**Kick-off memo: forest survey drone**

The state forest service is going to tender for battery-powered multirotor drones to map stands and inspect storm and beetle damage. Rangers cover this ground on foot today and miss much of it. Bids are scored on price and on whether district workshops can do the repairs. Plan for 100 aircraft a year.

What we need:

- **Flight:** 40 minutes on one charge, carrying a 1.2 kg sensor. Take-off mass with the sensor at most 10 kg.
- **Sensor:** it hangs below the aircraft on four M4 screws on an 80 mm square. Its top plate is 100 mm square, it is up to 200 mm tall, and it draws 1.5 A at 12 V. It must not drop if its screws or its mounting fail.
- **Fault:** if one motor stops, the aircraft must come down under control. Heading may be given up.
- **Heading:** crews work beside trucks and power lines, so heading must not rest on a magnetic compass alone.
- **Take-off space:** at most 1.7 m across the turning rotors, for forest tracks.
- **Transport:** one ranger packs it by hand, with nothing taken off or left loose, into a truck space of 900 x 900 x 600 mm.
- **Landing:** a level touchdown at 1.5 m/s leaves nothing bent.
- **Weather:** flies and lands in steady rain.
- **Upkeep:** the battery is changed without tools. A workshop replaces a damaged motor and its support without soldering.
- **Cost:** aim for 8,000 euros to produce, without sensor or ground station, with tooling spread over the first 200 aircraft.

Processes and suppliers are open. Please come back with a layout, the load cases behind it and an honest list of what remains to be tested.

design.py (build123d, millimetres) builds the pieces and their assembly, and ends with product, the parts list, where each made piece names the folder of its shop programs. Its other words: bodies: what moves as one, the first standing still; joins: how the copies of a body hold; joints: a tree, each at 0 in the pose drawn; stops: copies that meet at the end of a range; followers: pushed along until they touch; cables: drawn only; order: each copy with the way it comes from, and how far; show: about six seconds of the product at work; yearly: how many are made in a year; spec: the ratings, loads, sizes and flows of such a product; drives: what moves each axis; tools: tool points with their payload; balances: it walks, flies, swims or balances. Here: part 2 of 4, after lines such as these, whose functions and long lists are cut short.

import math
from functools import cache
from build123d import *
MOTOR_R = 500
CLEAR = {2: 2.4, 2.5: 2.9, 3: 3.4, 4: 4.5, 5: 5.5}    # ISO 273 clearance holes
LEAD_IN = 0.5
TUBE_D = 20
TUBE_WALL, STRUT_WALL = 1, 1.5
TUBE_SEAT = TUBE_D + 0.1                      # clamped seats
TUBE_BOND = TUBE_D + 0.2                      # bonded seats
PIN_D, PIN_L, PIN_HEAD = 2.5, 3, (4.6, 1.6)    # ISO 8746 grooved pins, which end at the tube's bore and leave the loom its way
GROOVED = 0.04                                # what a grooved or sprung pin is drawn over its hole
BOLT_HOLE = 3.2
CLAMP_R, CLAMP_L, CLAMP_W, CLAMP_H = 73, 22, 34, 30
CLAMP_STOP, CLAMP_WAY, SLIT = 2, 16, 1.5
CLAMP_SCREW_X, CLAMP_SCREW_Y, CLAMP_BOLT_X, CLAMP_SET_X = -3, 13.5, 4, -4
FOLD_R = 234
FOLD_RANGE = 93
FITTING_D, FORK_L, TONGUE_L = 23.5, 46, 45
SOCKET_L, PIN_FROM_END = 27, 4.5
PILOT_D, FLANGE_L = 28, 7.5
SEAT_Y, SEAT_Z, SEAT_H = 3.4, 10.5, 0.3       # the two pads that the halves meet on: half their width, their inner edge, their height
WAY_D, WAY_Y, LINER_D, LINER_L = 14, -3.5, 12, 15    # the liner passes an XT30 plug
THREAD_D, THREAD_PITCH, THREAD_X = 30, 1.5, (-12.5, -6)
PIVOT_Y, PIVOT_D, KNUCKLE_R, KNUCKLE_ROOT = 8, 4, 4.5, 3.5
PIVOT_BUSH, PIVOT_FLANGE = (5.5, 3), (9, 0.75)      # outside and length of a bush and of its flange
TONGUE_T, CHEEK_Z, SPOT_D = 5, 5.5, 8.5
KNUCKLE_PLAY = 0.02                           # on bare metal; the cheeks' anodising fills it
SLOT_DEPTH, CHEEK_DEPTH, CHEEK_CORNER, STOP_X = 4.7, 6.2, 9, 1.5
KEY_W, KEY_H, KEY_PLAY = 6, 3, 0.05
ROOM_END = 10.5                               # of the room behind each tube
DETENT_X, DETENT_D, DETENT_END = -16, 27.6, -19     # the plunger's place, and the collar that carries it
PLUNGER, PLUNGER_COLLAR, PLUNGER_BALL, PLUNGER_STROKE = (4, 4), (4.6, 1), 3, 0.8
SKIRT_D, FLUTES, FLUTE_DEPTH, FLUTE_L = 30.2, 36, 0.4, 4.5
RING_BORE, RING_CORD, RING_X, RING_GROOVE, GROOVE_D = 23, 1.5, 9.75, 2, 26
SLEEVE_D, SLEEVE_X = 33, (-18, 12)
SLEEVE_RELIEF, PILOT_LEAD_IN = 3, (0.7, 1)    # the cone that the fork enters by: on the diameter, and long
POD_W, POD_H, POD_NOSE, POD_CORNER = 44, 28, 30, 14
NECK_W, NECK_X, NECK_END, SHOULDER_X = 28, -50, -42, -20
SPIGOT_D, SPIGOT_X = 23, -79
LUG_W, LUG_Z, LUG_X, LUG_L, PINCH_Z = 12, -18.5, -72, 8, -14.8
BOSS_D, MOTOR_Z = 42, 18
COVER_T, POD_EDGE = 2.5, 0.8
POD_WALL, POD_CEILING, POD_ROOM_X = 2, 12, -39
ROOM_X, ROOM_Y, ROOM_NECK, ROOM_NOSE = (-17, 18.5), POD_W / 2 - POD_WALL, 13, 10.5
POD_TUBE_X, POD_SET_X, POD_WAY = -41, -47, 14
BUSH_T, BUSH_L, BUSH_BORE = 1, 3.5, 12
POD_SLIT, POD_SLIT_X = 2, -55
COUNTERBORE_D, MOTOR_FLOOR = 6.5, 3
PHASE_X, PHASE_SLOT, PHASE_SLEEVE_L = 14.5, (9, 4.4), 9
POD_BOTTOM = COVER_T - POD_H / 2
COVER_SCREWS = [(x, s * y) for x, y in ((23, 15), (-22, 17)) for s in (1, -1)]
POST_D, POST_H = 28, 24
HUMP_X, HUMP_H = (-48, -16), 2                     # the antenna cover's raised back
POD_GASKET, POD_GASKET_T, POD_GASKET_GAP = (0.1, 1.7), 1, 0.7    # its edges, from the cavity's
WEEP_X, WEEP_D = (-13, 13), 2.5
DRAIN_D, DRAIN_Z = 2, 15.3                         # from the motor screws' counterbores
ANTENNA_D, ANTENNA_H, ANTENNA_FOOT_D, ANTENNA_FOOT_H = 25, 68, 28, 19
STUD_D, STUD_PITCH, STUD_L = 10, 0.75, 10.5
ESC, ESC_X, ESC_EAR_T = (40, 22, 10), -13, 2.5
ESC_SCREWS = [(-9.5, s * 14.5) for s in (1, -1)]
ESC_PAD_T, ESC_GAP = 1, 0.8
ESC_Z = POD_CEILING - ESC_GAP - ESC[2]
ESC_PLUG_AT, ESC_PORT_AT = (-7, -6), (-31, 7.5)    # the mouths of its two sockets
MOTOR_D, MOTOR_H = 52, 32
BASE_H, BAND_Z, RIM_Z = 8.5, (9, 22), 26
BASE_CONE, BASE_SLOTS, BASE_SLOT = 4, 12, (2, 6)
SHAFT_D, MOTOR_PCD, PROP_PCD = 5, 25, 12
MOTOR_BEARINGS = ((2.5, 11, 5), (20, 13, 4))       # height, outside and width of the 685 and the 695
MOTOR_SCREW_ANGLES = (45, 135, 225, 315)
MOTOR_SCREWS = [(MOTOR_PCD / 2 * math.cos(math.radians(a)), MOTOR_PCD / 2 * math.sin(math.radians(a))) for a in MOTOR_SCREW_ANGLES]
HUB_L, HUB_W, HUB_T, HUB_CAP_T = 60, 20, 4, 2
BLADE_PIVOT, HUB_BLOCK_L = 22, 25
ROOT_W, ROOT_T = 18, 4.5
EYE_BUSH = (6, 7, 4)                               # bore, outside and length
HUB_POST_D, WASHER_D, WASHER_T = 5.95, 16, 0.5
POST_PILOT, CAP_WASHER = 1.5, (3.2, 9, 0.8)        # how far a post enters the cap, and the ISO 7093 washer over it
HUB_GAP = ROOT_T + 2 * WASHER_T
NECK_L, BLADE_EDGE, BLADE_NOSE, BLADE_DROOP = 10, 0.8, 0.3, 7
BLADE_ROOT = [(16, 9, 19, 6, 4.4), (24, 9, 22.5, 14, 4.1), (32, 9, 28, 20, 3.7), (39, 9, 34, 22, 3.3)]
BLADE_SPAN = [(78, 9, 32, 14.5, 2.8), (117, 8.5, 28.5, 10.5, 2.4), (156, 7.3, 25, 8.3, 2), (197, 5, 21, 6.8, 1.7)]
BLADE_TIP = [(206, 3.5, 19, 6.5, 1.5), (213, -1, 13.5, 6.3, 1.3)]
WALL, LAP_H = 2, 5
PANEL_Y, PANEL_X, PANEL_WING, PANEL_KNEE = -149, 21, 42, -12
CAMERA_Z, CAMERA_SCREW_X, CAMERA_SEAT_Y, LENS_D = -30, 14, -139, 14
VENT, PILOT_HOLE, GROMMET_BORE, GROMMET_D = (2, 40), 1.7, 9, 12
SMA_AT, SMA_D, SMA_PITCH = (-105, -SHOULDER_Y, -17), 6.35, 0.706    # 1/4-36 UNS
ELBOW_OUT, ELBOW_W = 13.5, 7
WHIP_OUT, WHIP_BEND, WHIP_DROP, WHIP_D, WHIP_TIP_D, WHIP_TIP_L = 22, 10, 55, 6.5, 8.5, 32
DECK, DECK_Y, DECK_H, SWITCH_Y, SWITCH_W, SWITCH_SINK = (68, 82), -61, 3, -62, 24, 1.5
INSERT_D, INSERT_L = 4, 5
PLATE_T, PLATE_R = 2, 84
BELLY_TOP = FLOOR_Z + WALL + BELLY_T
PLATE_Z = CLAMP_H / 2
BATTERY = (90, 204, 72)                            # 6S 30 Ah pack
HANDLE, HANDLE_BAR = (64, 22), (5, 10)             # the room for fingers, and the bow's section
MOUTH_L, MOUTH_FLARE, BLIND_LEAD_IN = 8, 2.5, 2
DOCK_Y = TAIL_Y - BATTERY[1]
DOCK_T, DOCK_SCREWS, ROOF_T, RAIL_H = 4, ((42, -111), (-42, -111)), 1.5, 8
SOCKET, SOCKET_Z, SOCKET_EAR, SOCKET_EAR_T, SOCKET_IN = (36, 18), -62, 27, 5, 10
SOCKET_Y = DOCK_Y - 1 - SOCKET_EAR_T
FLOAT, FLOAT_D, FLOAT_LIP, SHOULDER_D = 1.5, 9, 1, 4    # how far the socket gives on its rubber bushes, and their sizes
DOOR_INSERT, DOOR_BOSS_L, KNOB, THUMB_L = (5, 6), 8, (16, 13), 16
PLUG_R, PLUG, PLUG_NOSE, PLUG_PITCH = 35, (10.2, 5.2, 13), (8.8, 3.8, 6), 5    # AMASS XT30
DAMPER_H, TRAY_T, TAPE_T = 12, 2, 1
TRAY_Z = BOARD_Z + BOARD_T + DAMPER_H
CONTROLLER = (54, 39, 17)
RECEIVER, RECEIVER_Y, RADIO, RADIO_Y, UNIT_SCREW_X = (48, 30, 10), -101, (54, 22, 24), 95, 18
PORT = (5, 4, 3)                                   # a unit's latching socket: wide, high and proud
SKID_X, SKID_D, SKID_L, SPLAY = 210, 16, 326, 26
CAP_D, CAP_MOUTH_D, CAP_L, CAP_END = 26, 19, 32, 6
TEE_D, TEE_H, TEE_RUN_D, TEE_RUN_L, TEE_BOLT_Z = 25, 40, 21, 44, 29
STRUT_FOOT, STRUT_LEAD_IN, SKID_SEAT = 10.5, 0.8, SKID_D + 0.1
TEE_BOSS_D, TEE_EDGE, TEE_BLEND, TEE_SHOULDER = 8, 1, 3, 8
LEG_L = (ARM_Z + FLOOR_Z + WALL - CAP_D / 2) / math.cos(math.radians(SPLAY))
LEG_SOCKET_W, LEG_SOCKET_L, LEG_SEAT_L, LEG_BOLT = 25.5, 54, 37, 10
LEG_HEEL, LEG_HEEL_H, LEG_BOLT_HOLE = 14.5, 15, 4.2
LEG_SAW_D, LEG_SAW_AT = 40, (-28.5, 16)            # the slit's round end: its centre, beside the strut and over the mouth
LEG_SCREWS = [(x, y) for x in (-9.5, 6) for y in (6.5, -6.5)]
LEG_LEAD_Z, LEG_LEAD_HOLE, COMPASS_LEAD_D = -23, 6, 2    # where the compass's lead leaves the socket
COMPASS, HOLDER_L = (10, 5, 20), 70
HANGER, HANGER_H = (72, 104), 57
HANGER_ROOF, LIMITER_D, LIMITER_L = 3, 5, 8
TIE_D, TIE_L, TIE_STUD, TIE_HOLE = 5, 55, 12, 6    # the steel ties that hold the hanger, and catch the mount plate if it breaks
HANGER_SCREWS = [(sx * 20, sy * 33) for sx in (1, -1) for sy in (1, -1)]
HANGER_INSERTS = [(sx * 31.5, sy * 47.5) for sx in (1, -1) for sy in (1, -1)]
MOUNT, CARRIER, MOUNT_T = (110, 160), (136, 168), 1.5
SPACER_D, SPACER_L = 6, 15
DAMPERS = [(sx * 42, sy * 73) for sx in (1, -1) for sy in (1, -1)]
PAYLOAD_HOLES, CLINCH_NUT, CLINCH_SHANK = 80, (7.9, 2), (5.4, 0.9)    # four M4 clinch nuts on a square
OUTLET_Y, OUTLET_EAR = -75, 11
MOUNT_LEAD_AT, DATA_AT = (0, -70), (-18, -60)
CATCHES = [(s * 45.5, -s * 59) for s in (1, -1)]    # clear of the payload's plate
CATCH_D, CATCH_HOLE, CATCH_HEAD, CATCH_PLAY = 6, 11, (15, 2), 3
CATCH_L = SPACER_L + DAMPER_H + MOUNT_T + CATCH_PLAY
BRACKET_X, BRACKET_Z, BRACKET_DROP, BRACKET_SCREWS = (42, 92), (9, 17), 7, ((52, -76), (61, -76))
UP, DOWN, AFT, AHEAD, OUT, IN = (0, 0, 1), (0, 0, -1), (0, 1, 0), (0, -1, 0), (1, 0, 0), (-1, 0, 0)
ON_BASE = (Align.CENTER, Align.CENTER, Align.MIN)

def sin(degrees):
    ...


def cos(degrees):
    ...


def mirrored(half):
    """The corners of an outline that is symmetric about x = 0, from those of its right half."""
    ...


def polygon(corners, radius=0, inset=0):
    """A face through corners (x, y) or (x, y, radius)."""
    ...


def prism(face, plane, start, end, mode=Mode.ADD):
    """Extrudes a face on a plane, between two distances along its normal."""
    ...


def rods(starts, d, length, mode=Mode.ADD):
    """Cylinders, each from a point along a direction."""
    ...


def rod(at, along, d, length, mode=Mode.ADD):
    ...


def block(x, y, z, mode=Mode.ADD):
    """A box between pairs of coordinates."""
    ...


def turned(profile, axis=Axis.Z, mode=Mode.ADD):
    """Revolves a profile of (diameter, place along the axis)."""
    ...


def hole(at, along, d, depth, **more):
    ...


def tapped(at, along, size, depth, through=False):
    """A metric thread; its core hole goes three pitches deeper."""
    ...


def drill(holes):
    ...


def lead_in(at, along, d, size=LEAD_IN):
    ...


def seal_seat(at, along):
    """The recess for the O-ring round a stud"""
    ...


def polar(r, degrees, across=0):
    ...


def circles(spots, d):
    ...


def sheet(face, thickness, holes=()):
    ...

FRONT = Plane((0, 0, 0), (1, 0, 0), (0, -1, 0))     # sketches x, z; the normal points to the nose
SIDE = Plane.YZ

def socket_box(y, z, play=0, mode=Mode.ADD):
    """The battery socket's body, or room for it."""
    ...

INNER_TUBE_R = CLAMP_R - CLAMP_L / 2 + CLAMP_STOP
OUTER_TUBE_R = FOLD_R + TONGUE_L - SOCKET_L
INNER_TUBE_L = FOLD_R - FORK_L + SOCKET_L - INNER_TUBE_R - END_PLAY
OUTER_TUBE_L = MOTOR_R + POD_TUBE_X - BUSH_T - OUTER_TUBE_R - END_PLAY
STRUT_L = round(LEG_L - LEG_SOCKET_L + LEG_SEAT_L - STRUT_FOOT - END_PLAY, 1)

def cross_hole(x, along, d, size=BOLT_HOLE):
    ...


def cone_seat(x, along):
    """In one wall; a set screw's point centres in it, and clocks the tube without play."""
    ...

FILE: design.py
# Diameter, wall, length and cross holes; all lie along x. An arm tube's holes are drilled in one jig, so that they hold its motor upright
TUBES = {
    "inner": (TUBE_D, TUBE_WALL, INNER_TUBE_L, [cone_seat(CLAMP_R + CLAMP_SET_X - INNER_TUBE_R, DOWN), cross_hole(FOLD_R - FORK_L + PIN_FROM_END - INNER_TUBE_R, AFT, TUBE_D, PIN_D)]),
    "outer": (TUBE_D, TUBE_WALL, OUTER_TUBE_L, [cross_hole(SOCKET_L - PIN_FROM_END, AFT, TUBE_D, PIN_D),
                                                *(cone_seat(MOTOR_R + POD_SET_X - OUTER_TUBE_R, side) for side in (AFT, AHEAD))]),    # for an upright or a hanging pod
    "strut": (TUBE_D, STRUT_WALL, STRUT_L, [cross_hole(TEE_BOLT_Z - STRUT_FOOT, DOWN, TUBE_D), cross_hole(LEG_L - LEG_SOCKET_L + LEG_BOLT - STRUT_FOOT, AFT, TUBE_D, LEG_BOLT_HOLE),
                                            hole((LEG_L + LEG_LEAD_Z - STRUT_FOOT, 0, -TUBE_D / 2), UP, LEG_LEAD_HOLE, 2 * STRUT_WALL)]),
    "skid": (SKID_D, TUBE_WALL, SKID_L, [cross_hole(SKID_L / 2, DOWN, SKID_D)])}


def tube(kind):
    d, wall, length, holes = TUBES[kind]
    with BuildPart() as part:
        with BuildSketch(SIDE):
            Circle(d / 2)
            Circle(d / 2 - wall, mode=Mode.SUBTRACT)
        extrude(amount=length)
        drill(holes)
    return part.part


def make_inner_tube():
    return tube("inner")


def make_outer_tube():
    return tube("outer")


def make_strut():
    """In 7075 it yields at 190 N m, or 1500 N on a leg whose foot slides freely."""
    return tube("strut")


def make_skid():
    return tube("skid")


# ================================================================ fold; the joint face is x = 0
TUBE_BORE = TUBE_D - 2 * TUBE_WALL
DRILL_POINT = TUBE_BORE / 2 * cos(59) / sin(59)    # of a 118 degree drill
WAY_END = LEAD_IN + LINER_L                        # a shoulder for the liner
# Turned profiles as (diameter, x): outside and inside, each from the tube's end to the knuckle
FORK_OUTSIDE = [(FITTING_D - 1, -FORK_L), (FITTING_D, -FORK_L + 0.5), (FITTING_D, DETENT_END - 2), (DETENT_D, DETENT_END), (DETENT_D, THREAD_X[0] - 1), (THREAD_D, THREAD_X[0]),
                (THREAD_D, THREAD_X[1]), (PILOT_D, THREAD_X[1] + 1), (PILOT_D, KNUCKLE_R)]
FORK_INSIDE = [(TUBE_BOND + 1, -FORK_L), (TUBE_BOND, -FORK_L + 0.5), (TUBE_BOND, SOCKET_L - FORK_L), (TUBE_BORE, SOCKET_L - FORK_L), (TUBE_BORE, -ROOM_END), (0, DRILL_POINT - ROOM_END), (0, KNUCKLE_R)]
TONGUE_OUTSIDE = [(FITTING_D - 1, TONGUE_L), (FITTING_D, TONGUE_L - 1.5), (FITTING_D, FLANGE_L), (PILOT_D - 0.6, FLANGE_L), (PILOT_D, FLANGE_L - 0.3), (PILOT_D, -KNUCKLE_R)]
TONGUE_INSIDE = [(TUBE_BOND + 1, TONGUE_L), (TUBE_BOND, TONGUE_L - 0.5), (TUBE_BOND, TONGUE_L - SOCKET_L), (TUBE_BORE, TONGUE_L - SOCKET_L), (TUBE_BORE, ROOM_END), (0, ROOM_END - DRILL_POINT), (0, -KNUCKLE_R)]
FORK_PIN_X, TONGUE_PIN_X = PIN_FROM_END - FORK_L, TONGUE_L - PIN_FROM_END
SLOT_W = TONGUE_T + 2 * PIVOT_FLANGE[1] + KNUCKLE_PLAY
FORK_HOLES = [hole((0, PIVOT_Y, CHEEK_Z), DOWN, PIVOT_D - 0.2, 2 * CHEEK_Z + 1, ream=PIVOT_D), cross_hole(FORK_PIN_X, AFT, FITTING_D, PIN_D),
              hole((DETENT_X, DETENT_D / 2, 0), AHEAD, PLUNGER[0] - 0.2, DETENT_D / 4, ream=PLUNGER[0])]
TONGUE_HOLES = [hole((0, PIVOT_Y, TONGUE_T / 2), DOWN, PIVOT_BUSH[0] - 0.2, TONGUE_T + 1, ream=PIVOT_BUSH[0]), cross_hole(TONGUE_PIN_X, AFT, FITTING_D, PIN_D)]
# The tongue's back: from the top of the knuckle, the flat that lies on the slot's floor at full fold
STOP_FACE = [(0, PIVOT_Y + KNUCKLE_R), *((x, PIVOT_Y + (SLOT_DEPTH + x * cos(FOLD_RANGE)) / sin(FOLD_RANGE)) for x in (STOP_X, FLANGE_L + 1))]


def knuckle_waste(way):
    """What is milled off beyond the joint face, leaving the round knuckle; way: the side that the knuckle stands out to."""
    reach = math.sqrt((KNUCKLE_R + KNUCKLE_ROOT) ** 2 - KNUCKLE_ROOT ** 2)
    with BuildSketch() as sketch:
        with BuildLine():
            foot, top = (0, PIVOT_Y - reach), (0, PIVOT_Y + KNUCKLE_R)
            blend = Vector(0, PIVOT_Y) + Vector(way * KNUCKLE_ROOT, -reach) * (KNUCKLE_R / (KNUCKLE_R + KNUCKLE_ROOT))
            RadiusArc(foot, blend, way * KNUCKLE_ROOT)
            RadiusArc(blend, top, -way * KNUCKLE_R)
            Polyline(top, (0, PILOT_D), (way * PILOT_D, PILOT_D), (way * PILOT_D, -PILOT_D), (0, -PILOT_D), foot)
        make_face()
    return sketch.sketch.face()


def make_fold_fork():
    """Its key, across the loom from the pivot, holds the outer arm's roll while the sleeve is tightened. The pivot's head and nut lie inside the sleeve."""
    key = (KEY_W - KEY_PLAY) / 2
    with BuildPart() as part:
        turned([*FORK_OUTSIDE, *reversed(FORK_INSIDE)], Axis.X)
        prism(knuckle_waste(1), Plane.XY, -PILOT_D, PILOT_D, Mode.SUBTRACT)
        with BuildPart():
            prism(polygon([(0, -key), (KEY_H - LEAD_IN, -key), (KEY_H, LEAD_IN - key), (KEY_H, key - LEAD_IN), (KEY_H - LEAD_IN, key), (0, key)]), FRONT, -WAY_Y, PILOT_D)
            rod((0, 0, 0), OUT, PILOT_D, KEY_H, Mode.INTERSECT)
        block((-SLOT_DEPTH, KNUCKLE_R), (0, PILOT_D), (-SLOT_W / 2, SLOT_W / 2), Mode.SUBTRACT)
        for side in (1, -1):
            block((0, KNUCKLE_R), (0, PILOT_D), (side * CHEEK_Z, side * PILOT_D), Mode.SUBTRACT)
            rod((0, PIVOT_Y, side * CHEEK_Z), (0, 0, side), SPOT_D, PILOT_D, Mode.SUBTRACT)
        rod((KNUCKLE_R, WAY_Y, 0), IN, WAY_D, KNUCKLE_R + WAY_END, Mode.SUBTRACT)
        drill(FORK_HOLES)
    return part.part


def tongue_pocket(side):
    """Room for a cheek of the fork; it slants into the loom's way under the seat pad."""
    half = TONGUE_T / 2
    return polygon([(y, side * z) for y, z in ((SEAT_Y + half - CHEEK_CORNER, half), (PILOT_D, half), (PILOT_D, PILOT_D), (SEAT_Y, PILOT_D), (SEAT_Y, CHEEK_CORNER))])


def make_fold_tongue():
    """It meets the fork on two pads, 12 over and under the axis, so that the sleeve's pull is centred between them and none of it passes through the pivot."""
    with BuildPart() as part:
        turned([*TONGUE_OUTSIDE, *reversed(TONGUE_INSIDE)], Axis.X)
        prism(knuckle_waste(-1), Plane.XY, -PILOT_D, PILOT_D, Mode.SUBTRACT)
        prism(polygon([*STOP_FACE, (FLANGE_L + 1, PILOT_D), (0, PILOT_D)]), Plane.XY, -PILOT_D, PILOT_D, Mode.SUBTRACT)
        for side in (1, -1):
            block((-KNUCKLE_R, 0), (0, PILOT_D), (side * TONGUE_T / 2, side * PILOT_D), Mode.SUBTRACT)
            prism(tongue_pocket(side), SIDE, 0, CHEEK_DEPTH, Mode.SUBTRACT)
            block((0, SEAT_H), (-SEAT_Y, SEAT_Y), (side * TONGUE_T / 2, side * SEAT_Z), Mode.SUBTRACT)
        block((0, SEAT_H), (-PILOT_D, -SEAT_Y), (-PILOT_D, PILOT_D), Mode.SUBTRACT)
        block((0, KEY_H + LEAD_IN), (-PILOT_D, WAY_Y), (-KEY_W / 2, KEY_W / 2), Mode.SUBTRACT)
        rod((-KNUCKLE_R, WAY_Y, 0), OUT, WAY_D, KNUCKLE_R + WAY_END, Mode.SUBTRACT)
        drill(TONGUE_HOLES)
    return part.part


def make_fold_liner():
    """Bonded in the way of each half, so that the loom bends over rounded nylon"""
    with BuildPart() as part:
        turned([(LINER_D, 0, 0.7), (WAY_D - 0.2, 0), (WAY_D - 0.2, LINER_L), (LINER_D, LINER_L, 0.7)])
    return part.part


SLEEVE_BORE, SLEEVE_LIP_D = PILOT_D + 0.12, FITTING_D + 0.2
SLEEVE_OUTSIDE = [(SLEEVE_D - 1, SLEEVE_X[0]), (SLEEVE_D, SLEEVE_X[0] + 0.5), (SLEEVE_D, SLEEVE_X[1] - 1.5), (SLEEVE_D - 3, SLEEVE_X[1])]
SKIRT = [(SKIRT_D + 1.2, SLEEVE_X[0]), (SKIRT_D, SLEEVE_X[0] + 0.6), (SKIRT_D, THREAD_X[0])]
FLUTE_R = SKIRT_D / 2 + FLUTE_DEPTH - PLUNGER_BALL / 2    # of the flutes' centres, and of the ball's when it lies in one


def make_sleeve():
    """Screws onto the fork (M30 x 1.5) and pulls the tongue's flange against it with its lip; the O-ring in the lip drags on the tongue wherever the sleeve stands.
    Greased, 3 N m by hand gives 940 N, which keeps both pads shut to 10 N m before the sleeve's own stiffness is counted.
    In its last two turns the fork's plunger clicks over the flutes in its skirt, and keeps it from backing off."""
    relief_end, a, b = THREAD_X[1] + SLEEVE_RELIEF, RING_X - RING_GROOVE / 2, RING_X + RING_GROOVE / 2
    with BuildPart() as part:
        turned([*SLEEVE_OUTSIDE, (SLEEVE_LIP_D, SLEEVE_X[1]), (SLEEVE_LIP_D, b), (GROOVE_D, b), (GROOVE_D, a), (SLEEVE_LIP_D, a), (SLEEVE_LIP_D, FLANGE_L),
                (SLEEVE_BORE, FLANGE_L), (SLEEVE_BORE, relief_end + PILOT_LEAD_IN[1]), (SLEEVE_BORE + PILOT_LEAD_IN[0], relief_end),
                (THREAD_D + 0.2, relief_end), (THREAD_D + 0.2, THREAD_X[1]), (THREAD_D, THREAD_X[1]), (THREAD_D, THREAD_X[0]), *reversed(SKIRT)], Axis.X)
        with Locations(SIDE.offset(SLEEVE_X[0])), PolarLocations(FLUTE_R, FLUTES):
            Cylinder(PLUNGER_BALL / 2, FLUTE_L, align=ON_BASE, mode=Mode.SUBTRACT)
    return part.part


# ================================================================ motor pods
def pod_outline():
    half = [(NECK_X, NECK_W / 2, 0), (NECK_END, NECK_W / 2, 12), (SHOULDER_X, POD_W / 2, 20), (POD_NOSE, POD_W / 2, POD_CORNER)]
    return polygon([*half, *((x, -y, r) for x, y, r in reversed(half))])


def pod_room():
    """The cavity for the speed controller; it leaves a lug at each cover screw."""
    half = [(POD_ROOM_X, ROOM_NECK, 4.2), (ROOM_X[0] - 1.5, ROOM_NECK, 3), (ROOM_X[0], ROOM_Y, 3.2), (ROOM_X[1], ROOM_Y, 3.2), (ROOM_X[1], ROOM_NOSE, 3), (POD_NOSE - POD_WALL, ROOM_NOSE, 3.2)]
    return polygon([*half, *((x, -v, r) for x, v, r in reversed(half))])


def spigot_outline():
    """Across the arm: the round clamp with the keel that carries its lug."""
    with BuildSketch() as sketch:
        Circle(SPIGOT_D / 2)
        Rectangle(LUG_W, -LUG_Z, align=(Align.CENTER, Align.MAX))
        fillet(sketch.vertices().filter_by_position(Axis.Y, -SPIGOT_D / 2, -1), 5.2)
    return sketch.sketch.face()


POD_COVER_HOLES = [tapped((x, y, POD_BOTTOM), UP, 2.5, 7) for x, y in COVER_SCREWS]
POD_ESC_HOLES = [tapped((x, y, MOTOR_Z), DOWN, 2.5, MOTOR_Z - POD_CEILING + 1, through=True) for x, y in ESC_SCREWS]
POD_CROSS_HOLES = [hole((LUG_X, -LUG_W / 2, PINCH_Z), (0, 1, 0), 3.2, LUG_W / 2 - POD_SLIT / 2 + 0.2), tapped((LUG_X, LUG_W / 2, PINCH_Z), (0, -1, 0), 3, LUG_W / 2 - 0.2, through=True),
                   tapped((POD_SET_X, -NECK_W / 2, 0), (0, 1, 0), 4, 6, through=True)]


# Water leaves a hanging pod at the level of its floor, and from the counterbores under that
POD_DRAINS = [*(hole((x, s * POD_W / 2, POD_CEILING - 1), (0, -s, 0), WEEP_D, POD_WALL + 0.5) for x in WEEP_X for s in (1, -1)),
              *(hole((*polar(BOSS_D / 2, a), DRAIN_Z), (*polar(-1, a), 0), DRAIN_D, (BOSS_D - MOTOR_PCD - COUNTERBORE_D) / 2 + 0.3, pointed=True) for a in MOTOR_SCREW_ANGLES)]


def make_pod():
    with BuildPart() as part:
        prism(pod_outline(), Plane.XY, POD_BOTTOM, POD_H / 2)
        chamfer(part.faces().sort_by(Axis.Z)[-1].edges(), POD_EDGE)
        rod((0, 0, POD_H / 2), UP, BOSS_D, MOTOR_Z - POD_H / 2)
        # Split clamp for the tube
        prism(spigot_outline(), SIDE, SPIGOT_X, NECK_X)
        for x in ((SPIGOT_X, LUG_X - LUG_L / 2), (LUG_X + LUG_L / 2, NECK_X)):
            block(x, (-NECK_W, NECK_W), (LUG_Z, POD_BOTTOM), Mode.SUBTRACT)
        rod((SPIGOT_X, 0, 0), (1, 0, 0), TUBE_SEAT, POD_TUBE_X - SPIGOT_X, Mode.SUBTRACT)
        lead_in((SPIGOT_X, 0, 0), (1, 0, 0), TUBE_SEAT)
        rod((POD_TUBE_X, 0, 0), (1, 0, 0), POD_WAY, 6, Mode.SUBTRACT)
        with BuildSketch(Plane.XY.offset(LUG_Z)):
            with Locations((SPIGOT_X, 0)):
                SlotCenterToCenter(2 * (POD_SLIT_X - SPIGOT_X), POD_SLIT)
        extrude(amount=-LUG_Z, mode=Mode.SUBTRACT)
        # Room for the controller, the motor's screw heads and its leads
        prism(pod_room(), Plane.XY, POD_BOTTOM, POD_CEILING, Mode.SUBTRACT)
        rods([((x, y, POD_CEILING), UP) for x, y in MOTOR_SCREWS], COUNTERBORE_D, MOTOR_Z - MOTOR_FLOOR - POD_CEILING, Mode.SUBTRACT)
        with BuildSketch(Plane.XY.offset(POD_CEILING)):
            with Locations((PHASE_X, 0)):
                SlotOverall(*PHASE_SLOT, rotation=90)
        extrude(amount=MOTOR_Z, mode=Mode.SUBTRACT)
        drill([hole((x, y, MOTOR_Z), DOWN, CLEAR[3], MOTOR_FLOOR) for x, y in MOTOR_SCREWS] + POD_COVER_HOLES + POD_ESC_HOLES + POD_CROSS_HOLES + POD_DRAINS)
    return part.part


def make_loom_bush():
    """Lines the way from the tube into the pod; its flange, on z = 0, is trapped behind the tube"""
    with BuildPart() as part:
        turned([(BUSH_BORE, -BUSH_L + BUSH_T, 0.3), (POD_WAY - 0.3, -BUSH_L + BUSH_T), (POD_WAY - 0.3, 0), (TUBE_D - 0.4, 0), (TUBE_D - 0.4, BUSH_T), (BUSH_BORE, BUSH_T, 0.6)])
    return part.part


def round_the_room(distance):
    with BuildSketch() as sketch:
        add(pod_room())
        offset(amount=distance)
    return sketch.sketch.face()


def pod_gasket_flat():
    with BuildSketch() as sketch:
        add(round_the_room(POD_GASKET[1]))
        add(round_the_room(POD_GASKET[0]), mode=Mode.SUBTRACT)
    return sketch.sketch.face()


def make_pod_gasket():
    """Seals a hanging pod, whose cover faces the rain; it runs inside the cover's screws"""
    return sheet(pod_gasket_flat(), POD_GASKET_T)


def pod_cover(post):
    outer = -POD_H / 2
    with BuildPart() as part:
        prism(pod_outline(), Plane.XY, outer, POD_BOTTOM)
        chamfer(part.faces().sort_by(Axis.Z)[0].edges(), 0.6)
        # Pegs that locate it in the cavity
        for y in (1, -1):
            block((-10, 10), (y * (ROOM_Y - 0.3), y * (ROOM_Y - 1.8)), (POD_BOTTOM, POD_BOTTOM + 1.5))
        if post:
            # A rebate for the gasket, whose squeeze is stopped at the screws and over the neck
            with BuildSketch(Plane.XY.offset(POD_BOTTOM)):
                add(pod_outline())
                add(round_the_room(-0.3), mode=Mode.SUBTRACT)
                circles(COVER_SCREWS, CLEAR[2.5] + 1.7)
                with Locations((NECK_END, 0)):
                    Rectangle(NECK_W, POD_W, align=(Align.MAX, Align.CENTER), mode=Mode.SUBTRACT)
            extrude(amount=-POD_GASKET_GAP, mode=Mode.SUBTRACT)
            # The raised back, which keeps it flat on the gasket
            with BuildSketch(Plane.XY.offset(outer)):
                add(polygon([(x, s * y) for s in (1, -1) for x, y in ((HUMP_X[0], NECK_W / 2 - 2), (HUMP_X[1], NECK_W / 2 - 0.5))[::s]], 4))
            extrude(amount=-HUMP_H, taper=45)
            rod((0, 0, outer), DOWN, POST_D, POST_H)
            rod((0, 0, POD_BOTTOM), DOWN, POST_D - 2 * WALL, POST_H - 1.5, Mode.SUBTRACT)
            rod((0, 0, outer), DOWN, STUD_D + 0.4, POST_H, Mode.SUBTRACT)
            seal_seat((0, 0, outer - POST_H), UP)
        else:
            # Vents, which also drain it
            with BuildSketch(Plane.XY.offset(outer)):
                with Locations((-9, 0)), GridLocations(7, 0, 7, 1):
                    SlotOverall(20, 3, rotation=90)
            extrude(amount=COVER_T, mode=Mode.SUBTRACT)
        drill([hole((x, y, outer), UP, CLEAR[2.5], COVER_T, countersink=5.6) for x, y in COVER_SCREWS])
    return part.part


def make_pod_cover():
    return pod_cover(False)


def make_antenna_cover():
    return pod_cover(True)


# ================================================================ propellers
POST_TOP = HUB_T + HUB_GAP + POST_PILOT
HUB_HOLES = [tapped((s * BLADE_PIVOT, 0, POST_TOP), DOWN, 3, POST_TOP + 1, through=True) for s in (1, -1)]
HUB_CAP_HOLES = [hole((s * BLADE_PIVOT, 0, HUB_CAP_T), DOWN, EYE_BUSH[0] - 0.2, HUB_CAP_T + 1, ream=EYE_BUSH[0]) for s in (1, -1)]

PROP_SCREWS = [(s * PROP_PCD / 2, 0) for s in (1, -1)]


def hub_outline():
    with BuildSketch() as sketch:
        with Locations((BLADE_PIVOT, 0), (-BLADE_PIVOT, 0)):
            Circle(HUB_L / 2 - BLADE_PIVOT)
        add(polygon(mirrored([(HUB_BLOCK_L / 2, -HUB_W / 2), (BLADE_PIVOT, BLADE_PIVOT - HUB_L / 2), (BLADE_PIVOT, HUB_L / 2 - BLADE_PIVOT), (HUB_BLOCK_L / 2, HUB_W / 2)])))
    return sketch.sketch.face()


def make_hub():
    with BuildPart() as part:
        prism(hub_outline(), Plane.XY, 0, HUB_T)
        block((-HUB_BLOCK_L / 2, HUB_BLOCK_L / 2), (-HUB_W / 2, HUB_W / 2), (HUB_T, HUB_T + HUB_GAP))
        for s in (1, -1):
            rod((s * BLADE_PIVOT, 0, HUB_T), UP, HUB_POST_D, HUB_GAP + POST_PILOT)
        drill([*HUB_HOLES, hole((0, 0, 0), UP, SHAFT_D + 0.05, HUB_T + HUB_GAP), *(hole((x, y, 0), UP, 3.2, HUB_T + HUB_GAP) for x, y in PROP_SCREWS)])
    return part.part


def hub_cap_flat():
    with BuildSketch() as sketch:
        add(hub_outline())
        circles(PROP_SCREWS, 3.2)
    return sketch.sketch.face()


def make_hub_cap():
    """The posts enter it and end short of its top, so each blade screw draws it down on a root, which has no lift: the washers' faces carry the root's moment, and the bush only its pull.
    The screw is set to some 120 N, at which a blade just holds its own weight and swings out as the rotor starts, and is locked by a nut under the hub."""
    return sheet(hub_cap_flat(), HUB_CAP_T, HUB_CAP_HOLES)


def washer_flat():
    with BuildSketch() as sketch:
        Circle(WASHER_D / 2)
        circles([(0, 0)], EYE_BUSH[0] + 0.3)
    return sketch.sketch.face()


def make_blade_washer():
    return sheet(washer_flat(), WASHER_T)


CHORD = (0, 0.06, 0.18, 0.35, 0.55, 0.78, 1)       # places along the chord, from the leading edge
FULLNESS = (0, 0.5, 0.88, 1, 0.85, 0.46, 0)        # the aerofoil's thickness there
BLADE_EYE = hole((0, 0, ROOT_T / 2), DOWN, EYE_BUSH[1] - 0.2, ROOT_T + 1, ream=EYE_BUSH[1])
BLADE_LOFTS = [[(NECK_L, ROOT_W / 2, ROOT_W, 0, ROOT_T), *BLADE_ROOT], [BLADE_ROOT[-1], *BLADE_SPAN], [BLADE_SPAN[-1], *BLADE_TIP]]


def aerofoil(station, hand):
    """Points on the back, the face and the mean line of a blade, from the leading to the trailing edge."""
    x, lead, width, angle, thickness = station
    flat = max(0, 1 - (x - NECK_L) / (BLADE_ROOT[-1][0] - NECK_L)) ** 2
    edge = BLADE_EDGE + (thickness - BLADE_EDGE) * flat
    rows = []
    for t, full in zip(CHORD, FULLNESS):
        y = lead - BLADE_NOSE - t * (width - 2 * BLADE_NOSE)
        z = y * sin(angle) / cos(angle) + 0.14 * width * t * (1 - t) * (1 - flat) - BLADE_DROOP * ((x - NECK_L) / (BLADE_TIP[-1][0] - NECK_L)) ** 2
        half = (edge + (thickness - edge) * full) / 2
        rows.append([(x, hand * y, z + half), (x, hand * y, z - half), (x, hand * y, z)])
    return list(zip(*rows))


def chordwise(points):
    return Edge.make_spline([Vector(p) for p in points], parameters=list(CHORD))


def blade_section(station, hand):
    """Both edges are rounded, which gives the root its draft."""
    back, face, mean = aerofoil(station, hand)
    nose = Vector(0, hand * BLADE_NOSE, 0)
    return Face(Wire([chordwise(back), Edge.make_three_point_arc(back[-1], Vector(mean[-1]) - nose, face[-1]), chordwise(face), Edge.make_three_point_arc(face[0], Vector(mean[0]) + nose, back[0])]))


def blade_moulding(hand=1):
    """18.5 x 6.5 inch; hand 1 turns anticlockwise."""
    with BuildPart() as part:
        with BuildSketch(SIDE):
            with BuildLine():
                top, bottom = (ROOT_W / 2 - BLADE_NOSE, ROOT_T / 2), (ROOT_W / 2 - BLADE_NOSE, -ROOT_T / 2)
                Polyline(top, (0, ROOT_T / 2), (0, -ROOT_T / 2), bottom)
                ThreePointArc(bottom, (ROOT_W / 2, 0), top)
            make_face()
        revolve(axis=Axis.Z, revolution_arc=180)
        extrude(blade_section(BLADE_LOFTS[0][0], hand), NECK_L, dir=IN)
        for stations in BLADE_LOFTS:
            loft([blade_section(station, hand) for station in stations])
    return part.part


@cache
def make_blade_ccw():
    """The eye is drilled from the solid, so that no knit line crosses it, and takes a bush.
    Blades are weighed and paired within 0.02 g and each propeller is balanced"""
    with BuildPart() as part:
        add(blade_moulding())
        drill([BLADE_EYE])
    return part.part


def make_blade_cw():
    with BuildPart() as part:
        add(mirror(make_blade_ccw(), Plane.XZ, mode=Mode.PRIVATE))
    return part.part


# ================================================================ legs; z runs up the strut
SOCKET_TOP = Plane((0, 0, 0), (cos(SPLAY), 0, -sin(SPLAY)), (sin(SPLAY), 0, cos(SPLAY)))    # the face on the belly plate
LEG_SOCKET_HOLES = [tapped(tuple(SOCKET_TOP.from_local_coords((x, y, 0))), tuple(-SOCKET_TOP.z_dir), 5, 9.5) for x, y in LEG_SCREWS]
LEG_SOCKET_X = TUBE_D / 2 + 2.5
LEG_LEAD_WAY = hole((LEG_SOCKET_X, 0, LEG_LEAD_Z), IN, LEG_LEAD_HOLE, LEG_SOCKET_X - TUBE_D / 2 + 1)


def leg_socket_outline():
    w = LEG_SOCKET_X
    level = lambda x, z: (x * cos(SPLAY) + z * sin(SPLAY), z * cos(SPLAY) - x * sin(SPLAY))
    knee = (-w + LEG_HEEL_H * sin(SPLAY)) / cos(SPLAY)
    return polygon([(-w, -LEG_SOCKET_L, 0), (w, -LEG_SOCKET_L, 0), (*level(w / cos(SPLAY), 0), 1), (*level(-LEG_HEEL, 0), 1), (*level(-LEG_HEEL, -LEG_HEEL_H), 1), (*level(knee, -LEG_HEEL_H), 5.5)])


def make_leg_socket():
    """The bolt through the strut draws the slit shut on it. The slit is inboard, since a landing pries at the outboard wall."""
    mouth = (0, 0, -LEG_SOCKET_L)
    with BuildPart() as part:
        prism(leg_socket_outline(), FRONT, -LEG_SOCKET_W / 2, LEG_SOCKET_W / 2)
        rod(mouth, UP, TUBE_SEAT, LEG_SEAT_L, Mode.SUBTRACT)
        lead_in(mouth, UP, TUBE_SEAT)
        with BuildSketch(FRONT):
            with Locations((LEG_SAW_AT[0], -LEG_SOCKET_L)):
                SlotCenterToCenter(2 * LEG_SAW_AT[1], LEG_SAW_D, rotation=90)
        extrude(amount=SLIT / 2, both=True, mode=Mode.SUBTRACT)
        drill([*LEG_SOCKET_HOLES, LEG_LEAD_WAY, hole((0, -LEG_SOCKET_W / 2, LEG_BOLT - LEG_SOCKET_L), (0, 1, 0), LEG_BOLT_HOLE, LEG_SOCKET_W)])
    return part.part


TEE_STEM = [(0, 0), (TEE_RUN_D - 1, 0), (TEE_D, STRUT_FOOT - 2, TEE_SHOULDER), (TEE_D, TEE_H - TEE_EDGE), (TEE_D - 2 * TEE_EDGE, TEE_H), (0, TEE_H)]
TEE_BOLTS = (TEE_BOLT_Z, 0)


def make_tee():
    """Its two bolts squeeze it onto strut and skid. The strut's seat is a closed ring, since a landing on one end of the skid pries at it."""
    with BuildPart() as part:
        rod((0, -TEE_RUN_L / 2, 0), AFT, TEE_RUN_D, TEE_RUN_L)
        chamfer(part.edges().filter_by(GeomType.CIRCLE), TEE_EDGE)
        turned(TEE_STEM)
        fillet(part.edges().filter_by(GeomType.BSPLINE), TEE_BLEND)
        bolts = [((-LEG_SOCKET_W / 2, 0, z), OUT) for z in TEE_BOLTS]
        rods(bolts, TEE_BOSS_D, LEG_SOCKET_W)
        rods(bolts, CLEAR[3], LEG_SOCKET_W, Mode.SUBTRACT)
        rod((0, -TEE_RUN_L / 2, 0), AFT, SKID_SEAT, TEE_RUN_L, Mode.SUBTRACT)
        rod((0, 0, TEE_H), DOWN, TUBE_SEAT, TEE_H - STRUT_FOOT, Mode.SUBTRACT)
        lead_in((0, 0, TEE_H), DOWN, TUBE_SEAT, STRUT_LEAD_IN)
        for s in (1, -1):
            lead_in((0, s * TEE_RUN_L / 2, 0), (0, -s, 0), SKID_SEAT)
    return part.part


def make_compass_holder():
    """Stands in the foot of the left strut, 300 from the battery's leads, and is clocked by the tee's bolt"""
    d = TUBE_D - 2 * STRUT_WALL - 0.4
    with BuildPart() as part:
        Cylinder(d / 2, HOLDER_L, align=ON_BASE)
        chamfer(part.edges().sort_by(Axis.Z)[-1], 1)
        rod((0, 0, 0), UP, d - 2 * WALL, HOLDER_L - COMPASS[2] - WALL, Mode.SUBTRACT)
        with Locations((0, 0, HOLDER_L - COMPASS[2])):
            Box(COMPASS[0] + 0.4, COMPASS[1] + 0.4, COMPASS[2], align=ON_BASE, mode=Mode.SUBTRACT)
        rod((-d / 2, 0, TEE_BOLT_Z - STRUT_FOOT), OUT, BOLT_HOLE, d, Mode.SUBTRACT)
    return part.part


CAP_WIDEST = CAP_END - 6


def make_skid_cap():
    """Stretched over the skid's end, which is z = 0."""
    mouth = CAP_END - CAP_L
    with BuildPart() as part:
        with BuildSketch(Plane.XZ):
            with BuildLine():
                Polyline((CAP_D / 2, CAP_WIDEST), (CAP_D / 2 - 0.3, -8), (CAP_MOUTH_D / 2, mouth), (SKID_D / 2 + 0.3, mouth), (SKID_D / 2 - 0.2, mouth + 1), (SKID_D / 2 - 0.2, 0), (0, 0), (0, CAP_END), (CAP_D / 2 - 6, CAP_END))
                RadiusArc((CAP_D / 2 - 6, CAP_END), (CAP_D / 2, CAP_WIDEST), 6)
            make_face()
        revolve(axis=Axis.Z)
    return part.part


# ================================================================ payload mount
def make_hanger():
    """Hangs from the floor, which is z = 0; open below."""
    with BuildPart() as part:
        with BuildSketch():
            RectangleRounded(*HANGER, 4.5)
        extrude(amount=-HANGER_H)
        with BuildSketch(Plane.XY.offset(-HANGER_ROOF)):
            RectangleRounded(HANGER[0] - 2 * WALL, HANGER[1] - 2 * WALL, 2.5)
        extrude(amount=-HANGER_H, mode=Mode.SUBTRACT)
        block((-24, 24), (-25, 25), (-HANGER_ROOF, 0), Mode.SUBTRACT)
        # Bosses for the metal sleeves that take the ties' clamping load
        bosses = [((x, y, 0), DOWN) for x, y in HANGER_SCREWS]
        rods(bosses, 11, LIMITER_L - WALL)
        rods(bosses, LIMITER_D + 0.2, LIMITER_L - WALL, Mode.SUBTRACT)
        for x, y in HANGER_INSERTS:
            rod((x, y, -HANGER_H), UP, 8.4, 10)
            rod((x, y, -HANGER_H), UP, INSERT_D, 10, Mode.SUBTRACT)
    return part.part


def mount_plate_flat():
    with BuildSketch() as sketch:
        RectangleRounded(*MOUNT, 7)
        RectangleRounded(56, 50, 6, mode=Mode.SUBTRACT)
        circles(HANGER_SCREWS, TIE_HOLE)
        circles([*DAMPERS, *HANGER_INSERTS], CLEAR[3])
        circles([MOUNT_LEAD_AT], GROMMET_D)
        circles(CATCHES, CATCH_HOLE)
    return sketch.sketch.face()


def make_mount_plate():
    return sheet(mount_plate_flat(), MOUNT_T)


OUTLET_SCREWS = [(s * OUTLET_EAR, OUTLET_Y) for s in (1, -1)]
PAYLOAD_NUTS = [(sx * PAYLOAD_HOLES / 2, sy * PAYLOAD_HOLES / 2) for sx in (1, -1) for sy in (1, -1)]
CARRIER_HOLES = [hole((x, y, MOUNT_T), DOWN, CLINCH_SHANK[0], MOUNT_T + 1) for x, y in PAYLOAD_NUTS]


def carrier_flat():
    """Takes the payload on four M4 screws from below; nothing stands proud of its underside within 53 of the middle, fore and aft."""
    with BuildSketch() as sketch:
        RectangleRounded(*CARRIER, 4)
        with Locations((0, 22)):
            RectangleRounded(66, 96, 10, mode=Mode.SUBTRACT)
        circles([*DAMPERS, *CATCHES, *OUTLET_SCREWS, *BRACKET_SCREWS], CLEAR[3])
        circles([DATA_AT], STUD_D + 0.2)
        with Locations((0, OUTLET_Y)):
            RectangleRounded(11, 6, 0.5, mode=Mode.SUBTRACT)
    return sketch.sketch.face()


def make_carrier():
    return sheet(carrier_flat(), MOUNT_T, CARRIER_HOLES)


def make_spacer():
    with BuildPart() as part:
        Cylinder(SPACER_D / 2, SPACER_L, align=ON_BASE)
        chamfer(part.edges().filter_by(GeomType.CIRCLE), 0.3)
        rod((0, 0, 0), UP, 3, SPACER_L, Mode.SUBTRACT)
    return part.part


CATCH_HOLES = [tapped((0, 0, 0), UP, 3, 8)]
CATCH_OUTSIDE = [(CATCH_D - 0.6, 0), (CATCH_D, 0.3), (CATCH_D, CATCH_L), (CATCH_HEAD[0], CATCH_L), (CATCH_HEAD[0], CATCH_L + CATCH_HEAD[1])]


def make_catch_pin():
    """Stands on the carrier, free in the mount plate; its head catches the carrier if the dampers tear"""
    with BuildPart() as part:
        turned([(0, 0), *CATCH_OUTSIDE, (0, CATCH_L + CATCH_HEAD[1])])
        drill(CATCH_HOLES)
    return part.part


BRACKET_T = 3
BRACKET_FOOT_X, BRACKET_FOOT_Y = (46, 67), -70
BRACKET_Y = -CARRIER[1] / 2 - BRACKET_T - 0.5      # the back of its web
BRACKET_WEB = [(BRACKET_X[0], BRACKET_Z[0]), (BRACKET_FOOT_X[0], BRACKET_Z[0]), (BRACKET_FOOT_X[0], 2 * BRACKET_T), (BRACKET_FOOT_X[1], 2 * BRACKET_T), (BRACKET_FOOT_X[1], BRACKET_Z[0]),
               (BRACKET_X[1] - 10, BRACKET_Z[0]), (BRACKET_X[1] - 10, -BRACKET_DROP), (BRACKET_X[1], -BRACKET_DROP), (BRACKET_X[1], BRACKET_Z[1]), (BRACKET_X[0], BRACKET_Z[1])]
BRACKET_EYE = (BRACKET_X[1] - 5, 5 - BRACKET_DROP)


def make_bracket():
    """Bright outrigger. Its eye takes the payload's lanyard, which backs up the payload's own screws; its foot, on z = 0, lies under the carrier."""
    t, y = BRACKET_T, BRACKET_Y
    with BuildPart() as part:
        prism(polygon(BRACKET_WEB), FRONT, -y, t - y)
        prism(polygon([(BRACKET_FOOT_Y, 0), (BRACKET_FOOT_Y, t), (y, t, t), (y, 4 * t), (y - t, 4 * t), (y - t, 0, 2 * t)]), SIDE, *BRACKET_FOOT_X)
        rod((BRACKET_EYE[0], y, BRACKET_EYE[1]), (0, -1, 0), 4, t, Mode.SUBTRACT)
        drill([hole((u, v, 0), UP, CLEAR[3], t) for u, v in BRACKET_SCREWS])
    return part.part


# ================================================================ bought units
MOTOR_BASE_HOLES = [tapped((x, y, 0), UP, 3, 6) for x, y in MOTOR_SCREWS]
BELL_HOLES = [tapped((x, y, MOTOR_H), DOWN, 3, 7, through=True) for x, y in PROP_SCREWS]


def make_motor_base():
    (z1, d1, w1), (z2, d2, w2) = MOTOR_BEARINGS
    with BuildPart() as part:
        turned([(d1, 0), (BOSS_D, 0), (MOTOR_D, BASE_CONE), (MOTOR_D, BASE_H), (MOTOR_D - 3, BASE_H), (MOTOR_D - 3, BASE_CONE + 1), (BOSS_D + 2, 3), (31, 3), (31, 7.5), (16, 7.5),
                (16, z2 + w2), (d2, z2 + w2), (d2, z2), (9.5, z2), (9.5, z1 + w1), (d1, z1 + w1)])
        # Cooling slots in the cone
        with PolarLocations((BOSS_D + MOTOR_D) / 4 - 0.5, BASE_SLOTS):
            Box(*BASE_SLOT, BASE_H, align=ON_BASE, mode=Mode.SUBTRACT)
        with BuildSketch():
            with Locations((PHASE_X, 0)):
                SlotOverall(*PHASE_SLOT, rotation=90)
        extrude(amount=BASE_H, mode=Mode.SUBTRACT)
        drill(MOTOR_BASE_HOLES)
    return part.part


def make_motor_stator():
    """Twenty-four wound teeth."""
    with BuildPart() as part:
        turned([(16, 11), (45, 11), (45, 19), (16, 19)])
        with Locations((0, 0, 15)), PolarLocations(17.5, 24):
            Box(8, 3, 12)
    return part.part


def make_motor_magnets():
    """The flux ring with its 28 magnets."""
    with BuildPart() as part:
        turned([(MOTOR_D - 3, BAND_Z[0]), (MOTOR_D, BAND_Z[0]), (MOTOR_D, BAND_Z[1]), (MOTOR_D - 3, BAND_Z[1])])
        with Locations((0, 0, 15)), PolarLocations(23.9, 28):
            Box(2, 4, 10)
    return part.part


def make_motor_bell():
    with BuildPart() as part:
        turned([(SHAFT_D, 24.5), (18, 24.5), (18, 28.5), (MOTOR_D - 3, 24.2), (MOTOR_D - 3, BAND_Z[1]), (MOTOR_D, BAND_Z[1]), (MOTOR_D, RIM_Z), (MOTOR_D - 2, RIM_Z + 0.8), (22, MOTOR_H - 1), (22, MOTOR_H), (SHAFT_D, MOTOR_H)])
        drill(BELL_HOLES)
    return part.part


def make_motor_shaft():
    """With its retaining clip and the collar over the upper bearing."""
    (z1, _, _), (z2, _, w2) = MOTOR_BEARINGS
    with BuildPart() as part:
        turned([(0, 0.8), (SHAFT_D, 0.8), (SHAFT_D, z1 - 0.8), (7, z1 - 0.8), (7, z1 - 0.1), (SHAFT_D, z1 - 0.1), (SHAFT_D, z2 + w2 + 0.1), (7, z2 + w2 + 0.1), (7, 24.5), (SHAFT_D, 24.5),
                (SHAFT_D, MOTOR_H + 3.5), (SHAFT_D - 1, MOTOR_H + 4), (0, MOTOR_H + 4)])
    return part.part


def ring(bore, outside, height):
    with BuildPart() as part:
        turned([(bore, 0), (outside, 0), (outside, height), (bore, height)])
    return part.part


def case(size, holes=(), radius=2):
    with BuildPart() as part:
        with BuildSketch():
            RectangleRounded(size[0], size[1], radius)
        extrude(amount=size[2])
        drill(holes)
    return part.part


UNIT_HOLES = [tapped((s * UNIT_SCREW_X, 0, 0), UP, 3, 5) for s in (1, -1)]
CONTROLLER_Z = TRAY_Z + TRAY_T + TAPE_T
# Each unit's size, place in the body and sockets: the face, and the place across and up it
UNITS = {
    "controller": (CONTROLLER, (0, 0, CONTROLLER_Z), {
        "arm 1": (OUT, 8, 4), "arm 2": (AFT, 22, 4), "arm 3": (AFT, -22, 4), "arm 4": (IN, -8, 4), "arm 5": (AHEAD, -22, 4), "arm 6": (AHEAD, 22, 4),
        "power": (AFT, 0, 4), "backup": (IN, 13, 6), "radio": (AFT, 0, 13), "compass": (IN, -15, 14.5),
        "receiver": (AHEAD, -9, 13), "switch": (AHEAD, -22, 14), "battery": (AHEAD, 0, 4), "payload": (AHEAD, 9, 4)}),
    "receiver": (RECEIVER, (0, RECEIVER_Y, PLATE_Z + PLATE_T), {"arm 1": (AFT, 16, 7), "arm 4": (AFT, -17, 7), "controller": (AFT, -10, 4), "payload": (OUT, 0, 5)}),
    "radio": (RADIO, (0, RADIO_Y, -PLATE_Z), {"power": (AHEAD, 0, 17), "controller": (AHEAD, 12, 17), "antenna": (UP, 12, 0), "whip": (IN, -4, 7), "camera": (IN, 5, 14), "payload": (OUT, 5, 14)})}


def port_plane(unit, name):
    """On the unit's case, with z out of the socket."""
    (length, width, height), _, ports = UNITS[unit]
    face, across, up = ports[name]
    if face == UP:
        return Plane((across, up, height))
    return Plane((face[0] * length / 2, across, up), AFT, face) if face[0] else Plane((across, face[1] * width / 2, up), OUT, face)


def avionics(unit, holes=()):
    size, _, ports = UNITS[unit]
    with BuildPart() as part:
        add(case(size, holes))
        for name in ports:
            with Locations(port_plane(unit, name)):
                Box(PORT[0] * (2.6 if name == "power" else 1), *PORT[1:], align=ON_BASE)
    return part.part


def xt30_shroud():
    """The half of an XT30 pair that takes the other's nose; its mouth is z = 0."""
    with BuildPart() as part:
        Box(*PLUG, align=ON_BASE)
        Box(*PLUG_NOSE, align=ON_BASE, mode=Mode.SUBTRACT)
    return part.part


def xt30_nose(body):
    """The other half; its nose starts at z = 0."""
    with BuildPart() as part:
        Box(PLUG_NOSE[0] + GROOVED, PLUG_NOSE[1] + GROOVED, PLUG_NOSE[2], align=ON_BASE)
        block((-PLUG[0] / 2, PLUG[0] / 2), (-PLUG[1] / 2, PLUG[1] / 2), (-body, 0))
    return part.part


ESC_PLUG = Plane((*ESC_PLUG_AT, ESC_Z - PLUG[1] / 2 - 0.3), AFT, IN)    # in the pod
POD_PLUG_L = PLUG[2] - PLUG_NOSE[2]


def make_speed_controller():
    """Potted. Its two ears seat on the pod's ceiling and squeeze the gap pad over its heat spreader; the loom plugs into its other side."""
    ear_z = ESC[2] + ESC_GAP - ESC_EAR_T
    (plug_x, plug_y), (port_x, port_y) = ((x - ESC_X, y) for x, y in (ESC_PLUG_AT, ESC_PORT_AT))
    with BuildPart() as part:
        add(case(ESC, radius=3))
        for x, y in ESC_SCREWS:
            rod((x - ESC_X, y, ear_z), UP, 6, ESC_EAR_T)
            block((x - ESC_X - 3, x - ESC_X + 3), (math.copysign(ESC[1] / 2, y), y), (ear_z, ESC[2]))
            rod((x - ESC_X, y, ear_z), UP, CLEAR[2.5], ESC_EAR_T, Mode.SUBTRACT)
        block((plug_x - PLUG[2], plug_x), (plug_y - PLUG_NOSE[0] / 2, plug_y + PLUG_NOSE[0] / 2), (-0.5, 0))
        with Locations(Pos(-ESC_X, 0, -ESC_Z) * ESC_PLUG.location):
            add(xt30_shroud())
        block((port_x, port_x + PORT[2]), (port_y - PORT[0] / 2, port_y + PORT[0] / 2), (-PORT[1], 0))
    return part.part


def make_antenna():
    """With the seams of its radome: over the foot, and under the cap."""
    seam = lambda d, z: [(d, z), (d - 0.8, z + 0.3), (d, z + 0.6)]
    with BuildPart() as part:
        turned([(0, -STUD_L), (STUD_D, -STUD_L), (STUD_D, 0), (ANTENNA_FOOT_D - 1, 0), (ANTENNA_FOOT_D, 0.5), (ANTENNA_FOOT_D, ANTENNA_FOOT_H - 1), (ANTENNA_D + 1, ANTENNA_FOOT_H),
                *seam(ANTENNA_D + 1, ANTENNA_FOOT_H + 2), *seam(ANTENNA_D, ANTENNA_H - 4), (ANTENNA_D, ANTENNA_H, 2), (0, ANTENNA_H)])
    return part.part


def make_switch():
    with BuildPart() as part:
        add(case((SWITCH_W, SWITCH_W, 1.5), radius=3))
        add(case((SWITCH_W - 8, SWITCH_W - 8, 2.5)))
        rod((0, 0, 0), DOWN, STUD_D, STUD_L - 1)
    return part.part


def make_camera():
    """Looks along z; its ears' front is z = 0."""
    with BuildPart() as part:
        block((-9.5, 9.5), (-9.5, 9.5), (-12, 0))
        block((-CAMERA_SCREW_X - 3, CAMERA_SCREW_X + 3), (-4, 4), (-2, 0))
        nose = CAMERA_SEAT_Y - PANEL_Y
        turned([(0, 0), (LENS_D, 0), (LENS_D, nose + 1, 0.5), (11, nose + 1), (9, nose), (5, nose + 1), (0, nose + 1.3)])
        drill([hole((s * CAMERA_SCREW_X, 0, 0), DOWN, 2.4, 2) for s in (1, -1)])
    return part.part


def make_battery():
    """Its nose is y = 0 and its underside z = 0; the plug is sunk in the nose."""
    x, back, z, (bar, high) = HANDLE[0] / 2, BATTERY[1], BATTERY[2] / 2, HANDLE_BAR
    with BuildPart() as part:
        block((-BATTERY[0] / 2, BATTERY[0] / 2), (0, back), (0, BATTERY[2]))
        fillet(part.edges().filter_by(Axis.Y), 3)
        socket_box((0, SOCKET_IN + 0.5), SOCKET_Z - BELLY_TOP, 0.2, Mode.SUBTRACT)
        chamfer(part.faces().sort_by(Axis.Y)[0].edges(), BLIND_LEAD_IN)
        bow = [(x + bar, back), (x + bar, back + HANDLE[1] + bar, 2 * bar), (-x - bar, back + HANDLE[1] + bar, 2 * bar), (-x - bar, back),
               (-x, back), (-x, back + HANDLE[1], bar), (x, back + HANDLE[1], bar), (x, back)]
        prism(polygon(bow), Plane.XY, z - high / 2, z + high / 2)
    return part.part


SOCKET_HOLES = [tapped((s * SOCKET_EAR, 0, 0), AFT, 3, SOCKET_EAR_T, through=True) for s in (1, -1)]
SOCKET_BACK, SHOULDER_L = 14, DOCK_T + 2 * FLOAT_LIP


def make_battery_socket():
    """Its ears, from y = 0, lie on the battery's side of the bulkhead; the solder cups point up."""
    with BuildPart() as part:
        socket_box((-SOCKET_BACK, DOCK_Y - SOCKET_Y + SOCKET_IN), 0)
        chamfer(part.faces().sort_by(Axis.Y)[-1].edges(), BLIND_LEAD_IN)
        block((-SOCKET_EAR - 6, SOCKET_EAR + 6), (0, SOCKET_EAR_T), (-6, 6))
        drill(SOCKET_HOLES)
    return part.part


def make_shoulder_screw():
    """The end of its shoulder is z = 0."""
    with BuildPart() as part:
        turned([(0, -4), (3, -4), (3, 0), (SHOULDER_D, 0), (SHOULDER_D, SHOULDER_L), (FLOAT_D + 3, SHOULDER_L), (FLOAT_D + 3, SHOULDER_L + 2, 1), (0, SHOULDER_L + 2)])
    return part.part


def make_thumb_screw():
    with BuildPart() as part:
        turned([(0, -THUMB_L), (3, -THUMB_L), (4, 0.5 - THUMB_L), (4, 0), (KNOB[0], 0, 0.8), (KNOB[0], KNOB[1], 1.5), (0, KNOB[1])])
    return part.part


BALL_OUT = PLUNGER_COLLAR[1] + PLUNGER_STROKE - PLUNGER_BALL / 2    # the free ball's centre, over the underside of the plunger's collar
BALL_PRESSED = round(DETENT_D / 2 + BALL_OUT - FLUTE_R, 2)          # how far a flute holds it in


def make_plunger():
    """Its collar's underside is z = 0; its rim keeps the ball in."""
    (d, length), (collar, high), bore, floor = PLUNGER, PLUNGER_COLLAR, PLUNGER_BALL + 0.06, BALL_OUT - PLUNGER_STROKE - PLUNGER_BALL / 2
    rim = 2 * math.sqrt((PLUNGER_BALL / 2) ** 2 - (high - BALL_OUT) ** 2)
    with BuildPart() as part:
        turned([(0, -length), (d - 0.4, -length), (d + GROOVED, 0.4 - length), (d + GROOVED, 0), (collar, 0), (collar, high), (rim, high), (bore, high - 0.3), (bore, floor), (0, floor)])
    return part.part


def make_plunger_ball():
    with BuildPart() as part:
        Sphere(PLUNGER_BALL / 2)
    return part.part


def make_pivot_bush():
    """Its flange stands on z = 0. With both pressed in, the flanges are lapped to a light push fit in the fork, whose cheeks are too stiff for the nut to close any play."""
    (d, length), (flange, t) = PIVOT_BUSH, PIVOT_FLANGE
    with BuildPart() as part:
        turned([(PIVOT_D, t - length), (d - 0.3, t - length), (d + GROOVED, t - length + 0.4), (d + GROOVED, 0), (flange, 0), (flange, t), (PIVOT_D, t)])
    return part.part


def make_leg_grommet():
    """Lines the way through socket and strut; its head is on z = 0. The right leg's is left unpierced"""
    length = LEG_SOCKET_X - TUBE_D / 2 + STRUT_WALL + 1
    with BuildPart() as part:
        turned([(COMPASS_LEAD_D - 0.2, -length), (LEG_LEAD_HOLE + 0.8, -length), (LEG_LEAD_HOLE + 0.8, 0), (LEG_LEAD_HOLE + 3, 0), (LEG_LEAD_HOLE + 3, 1.5, 1), (COMPASS_LEAD_D - 0.2, 1.5)])
    return part.part


def make_outlet():
    """Panel XT30 socket; its flange lies under the carrier, which is z = 0."""
    with BuildPart() as part:
        with BuildSketch():
            SlotOverall(2 * OUTLET_EAR + 10, 12)
        extrude(amount=-3)
        block((-PLUG[0] / 2, PLUG[0] / 2), (-PLUG[1] / 2, PLUG[1] / 2), (-6, PLUG[1] / 2))
        drill([hole((s * OUTLET_EAR, 0, 0), DOWN, CLEAR[3], 3) for s in (1, -1)])
    return part.part


def make_sma_socket():
    with BuildPart() as part:
        with BuildSketch():
            RegularPolygon(4, 6, major_radius=False)
        extrude(amount=2)
        rod((0, 0, -6), UP, SMA_D, 14)
        rod((0, 0, 4), UP, 4.2, 4, Mode.SUBTRACT)
    return part.part


def make_whip_elbow():
    """Screws onto the telemetry socket, whose flange is on z = 0."""
    with BuildPart() as part:
        with BuildSketch(Plane.XY.offset(3)):
            RegularPolygon(4, 6, major_radius=False)
        extrude(amount=ELBOW_OUT - ELBOW_W / 2 - 3)
        with Locations((0, 0, ELBOW_OUT)):
            Box(ELBOW_W, ELBOW_W, ELBOW_W)
        rod((0, 0, 0), UP, SMA_D, 8, Mode.SUBTRACT)
    return part.part


def make_whip():
    """From the elbow's centre outboard, then down."""
    with BuildPart() as part:
        with BuildLine(Plane.XZ) as neck:
            FilletPolyline((-ELBOW_W / 2, 0), (-WHIP_OUT, 0), (-WHIP_OUT, WHIP_TIP_L - WHIP_DROP), radius=WHIP_BEND)
        with BuildSketch(SIDE.offset(-ELBOW_W / 2)):
            Circle(WHIP_D / 2)
        sweep(path=neck.line)
        rod((-WHIP_OUT, 0, -WHIP_DROP), UP, WHIP_TIP_D, WHIP_TIP_L)
        fillet(part.edges().sort_by(Axis.Z)[0], 3)
    return part.part
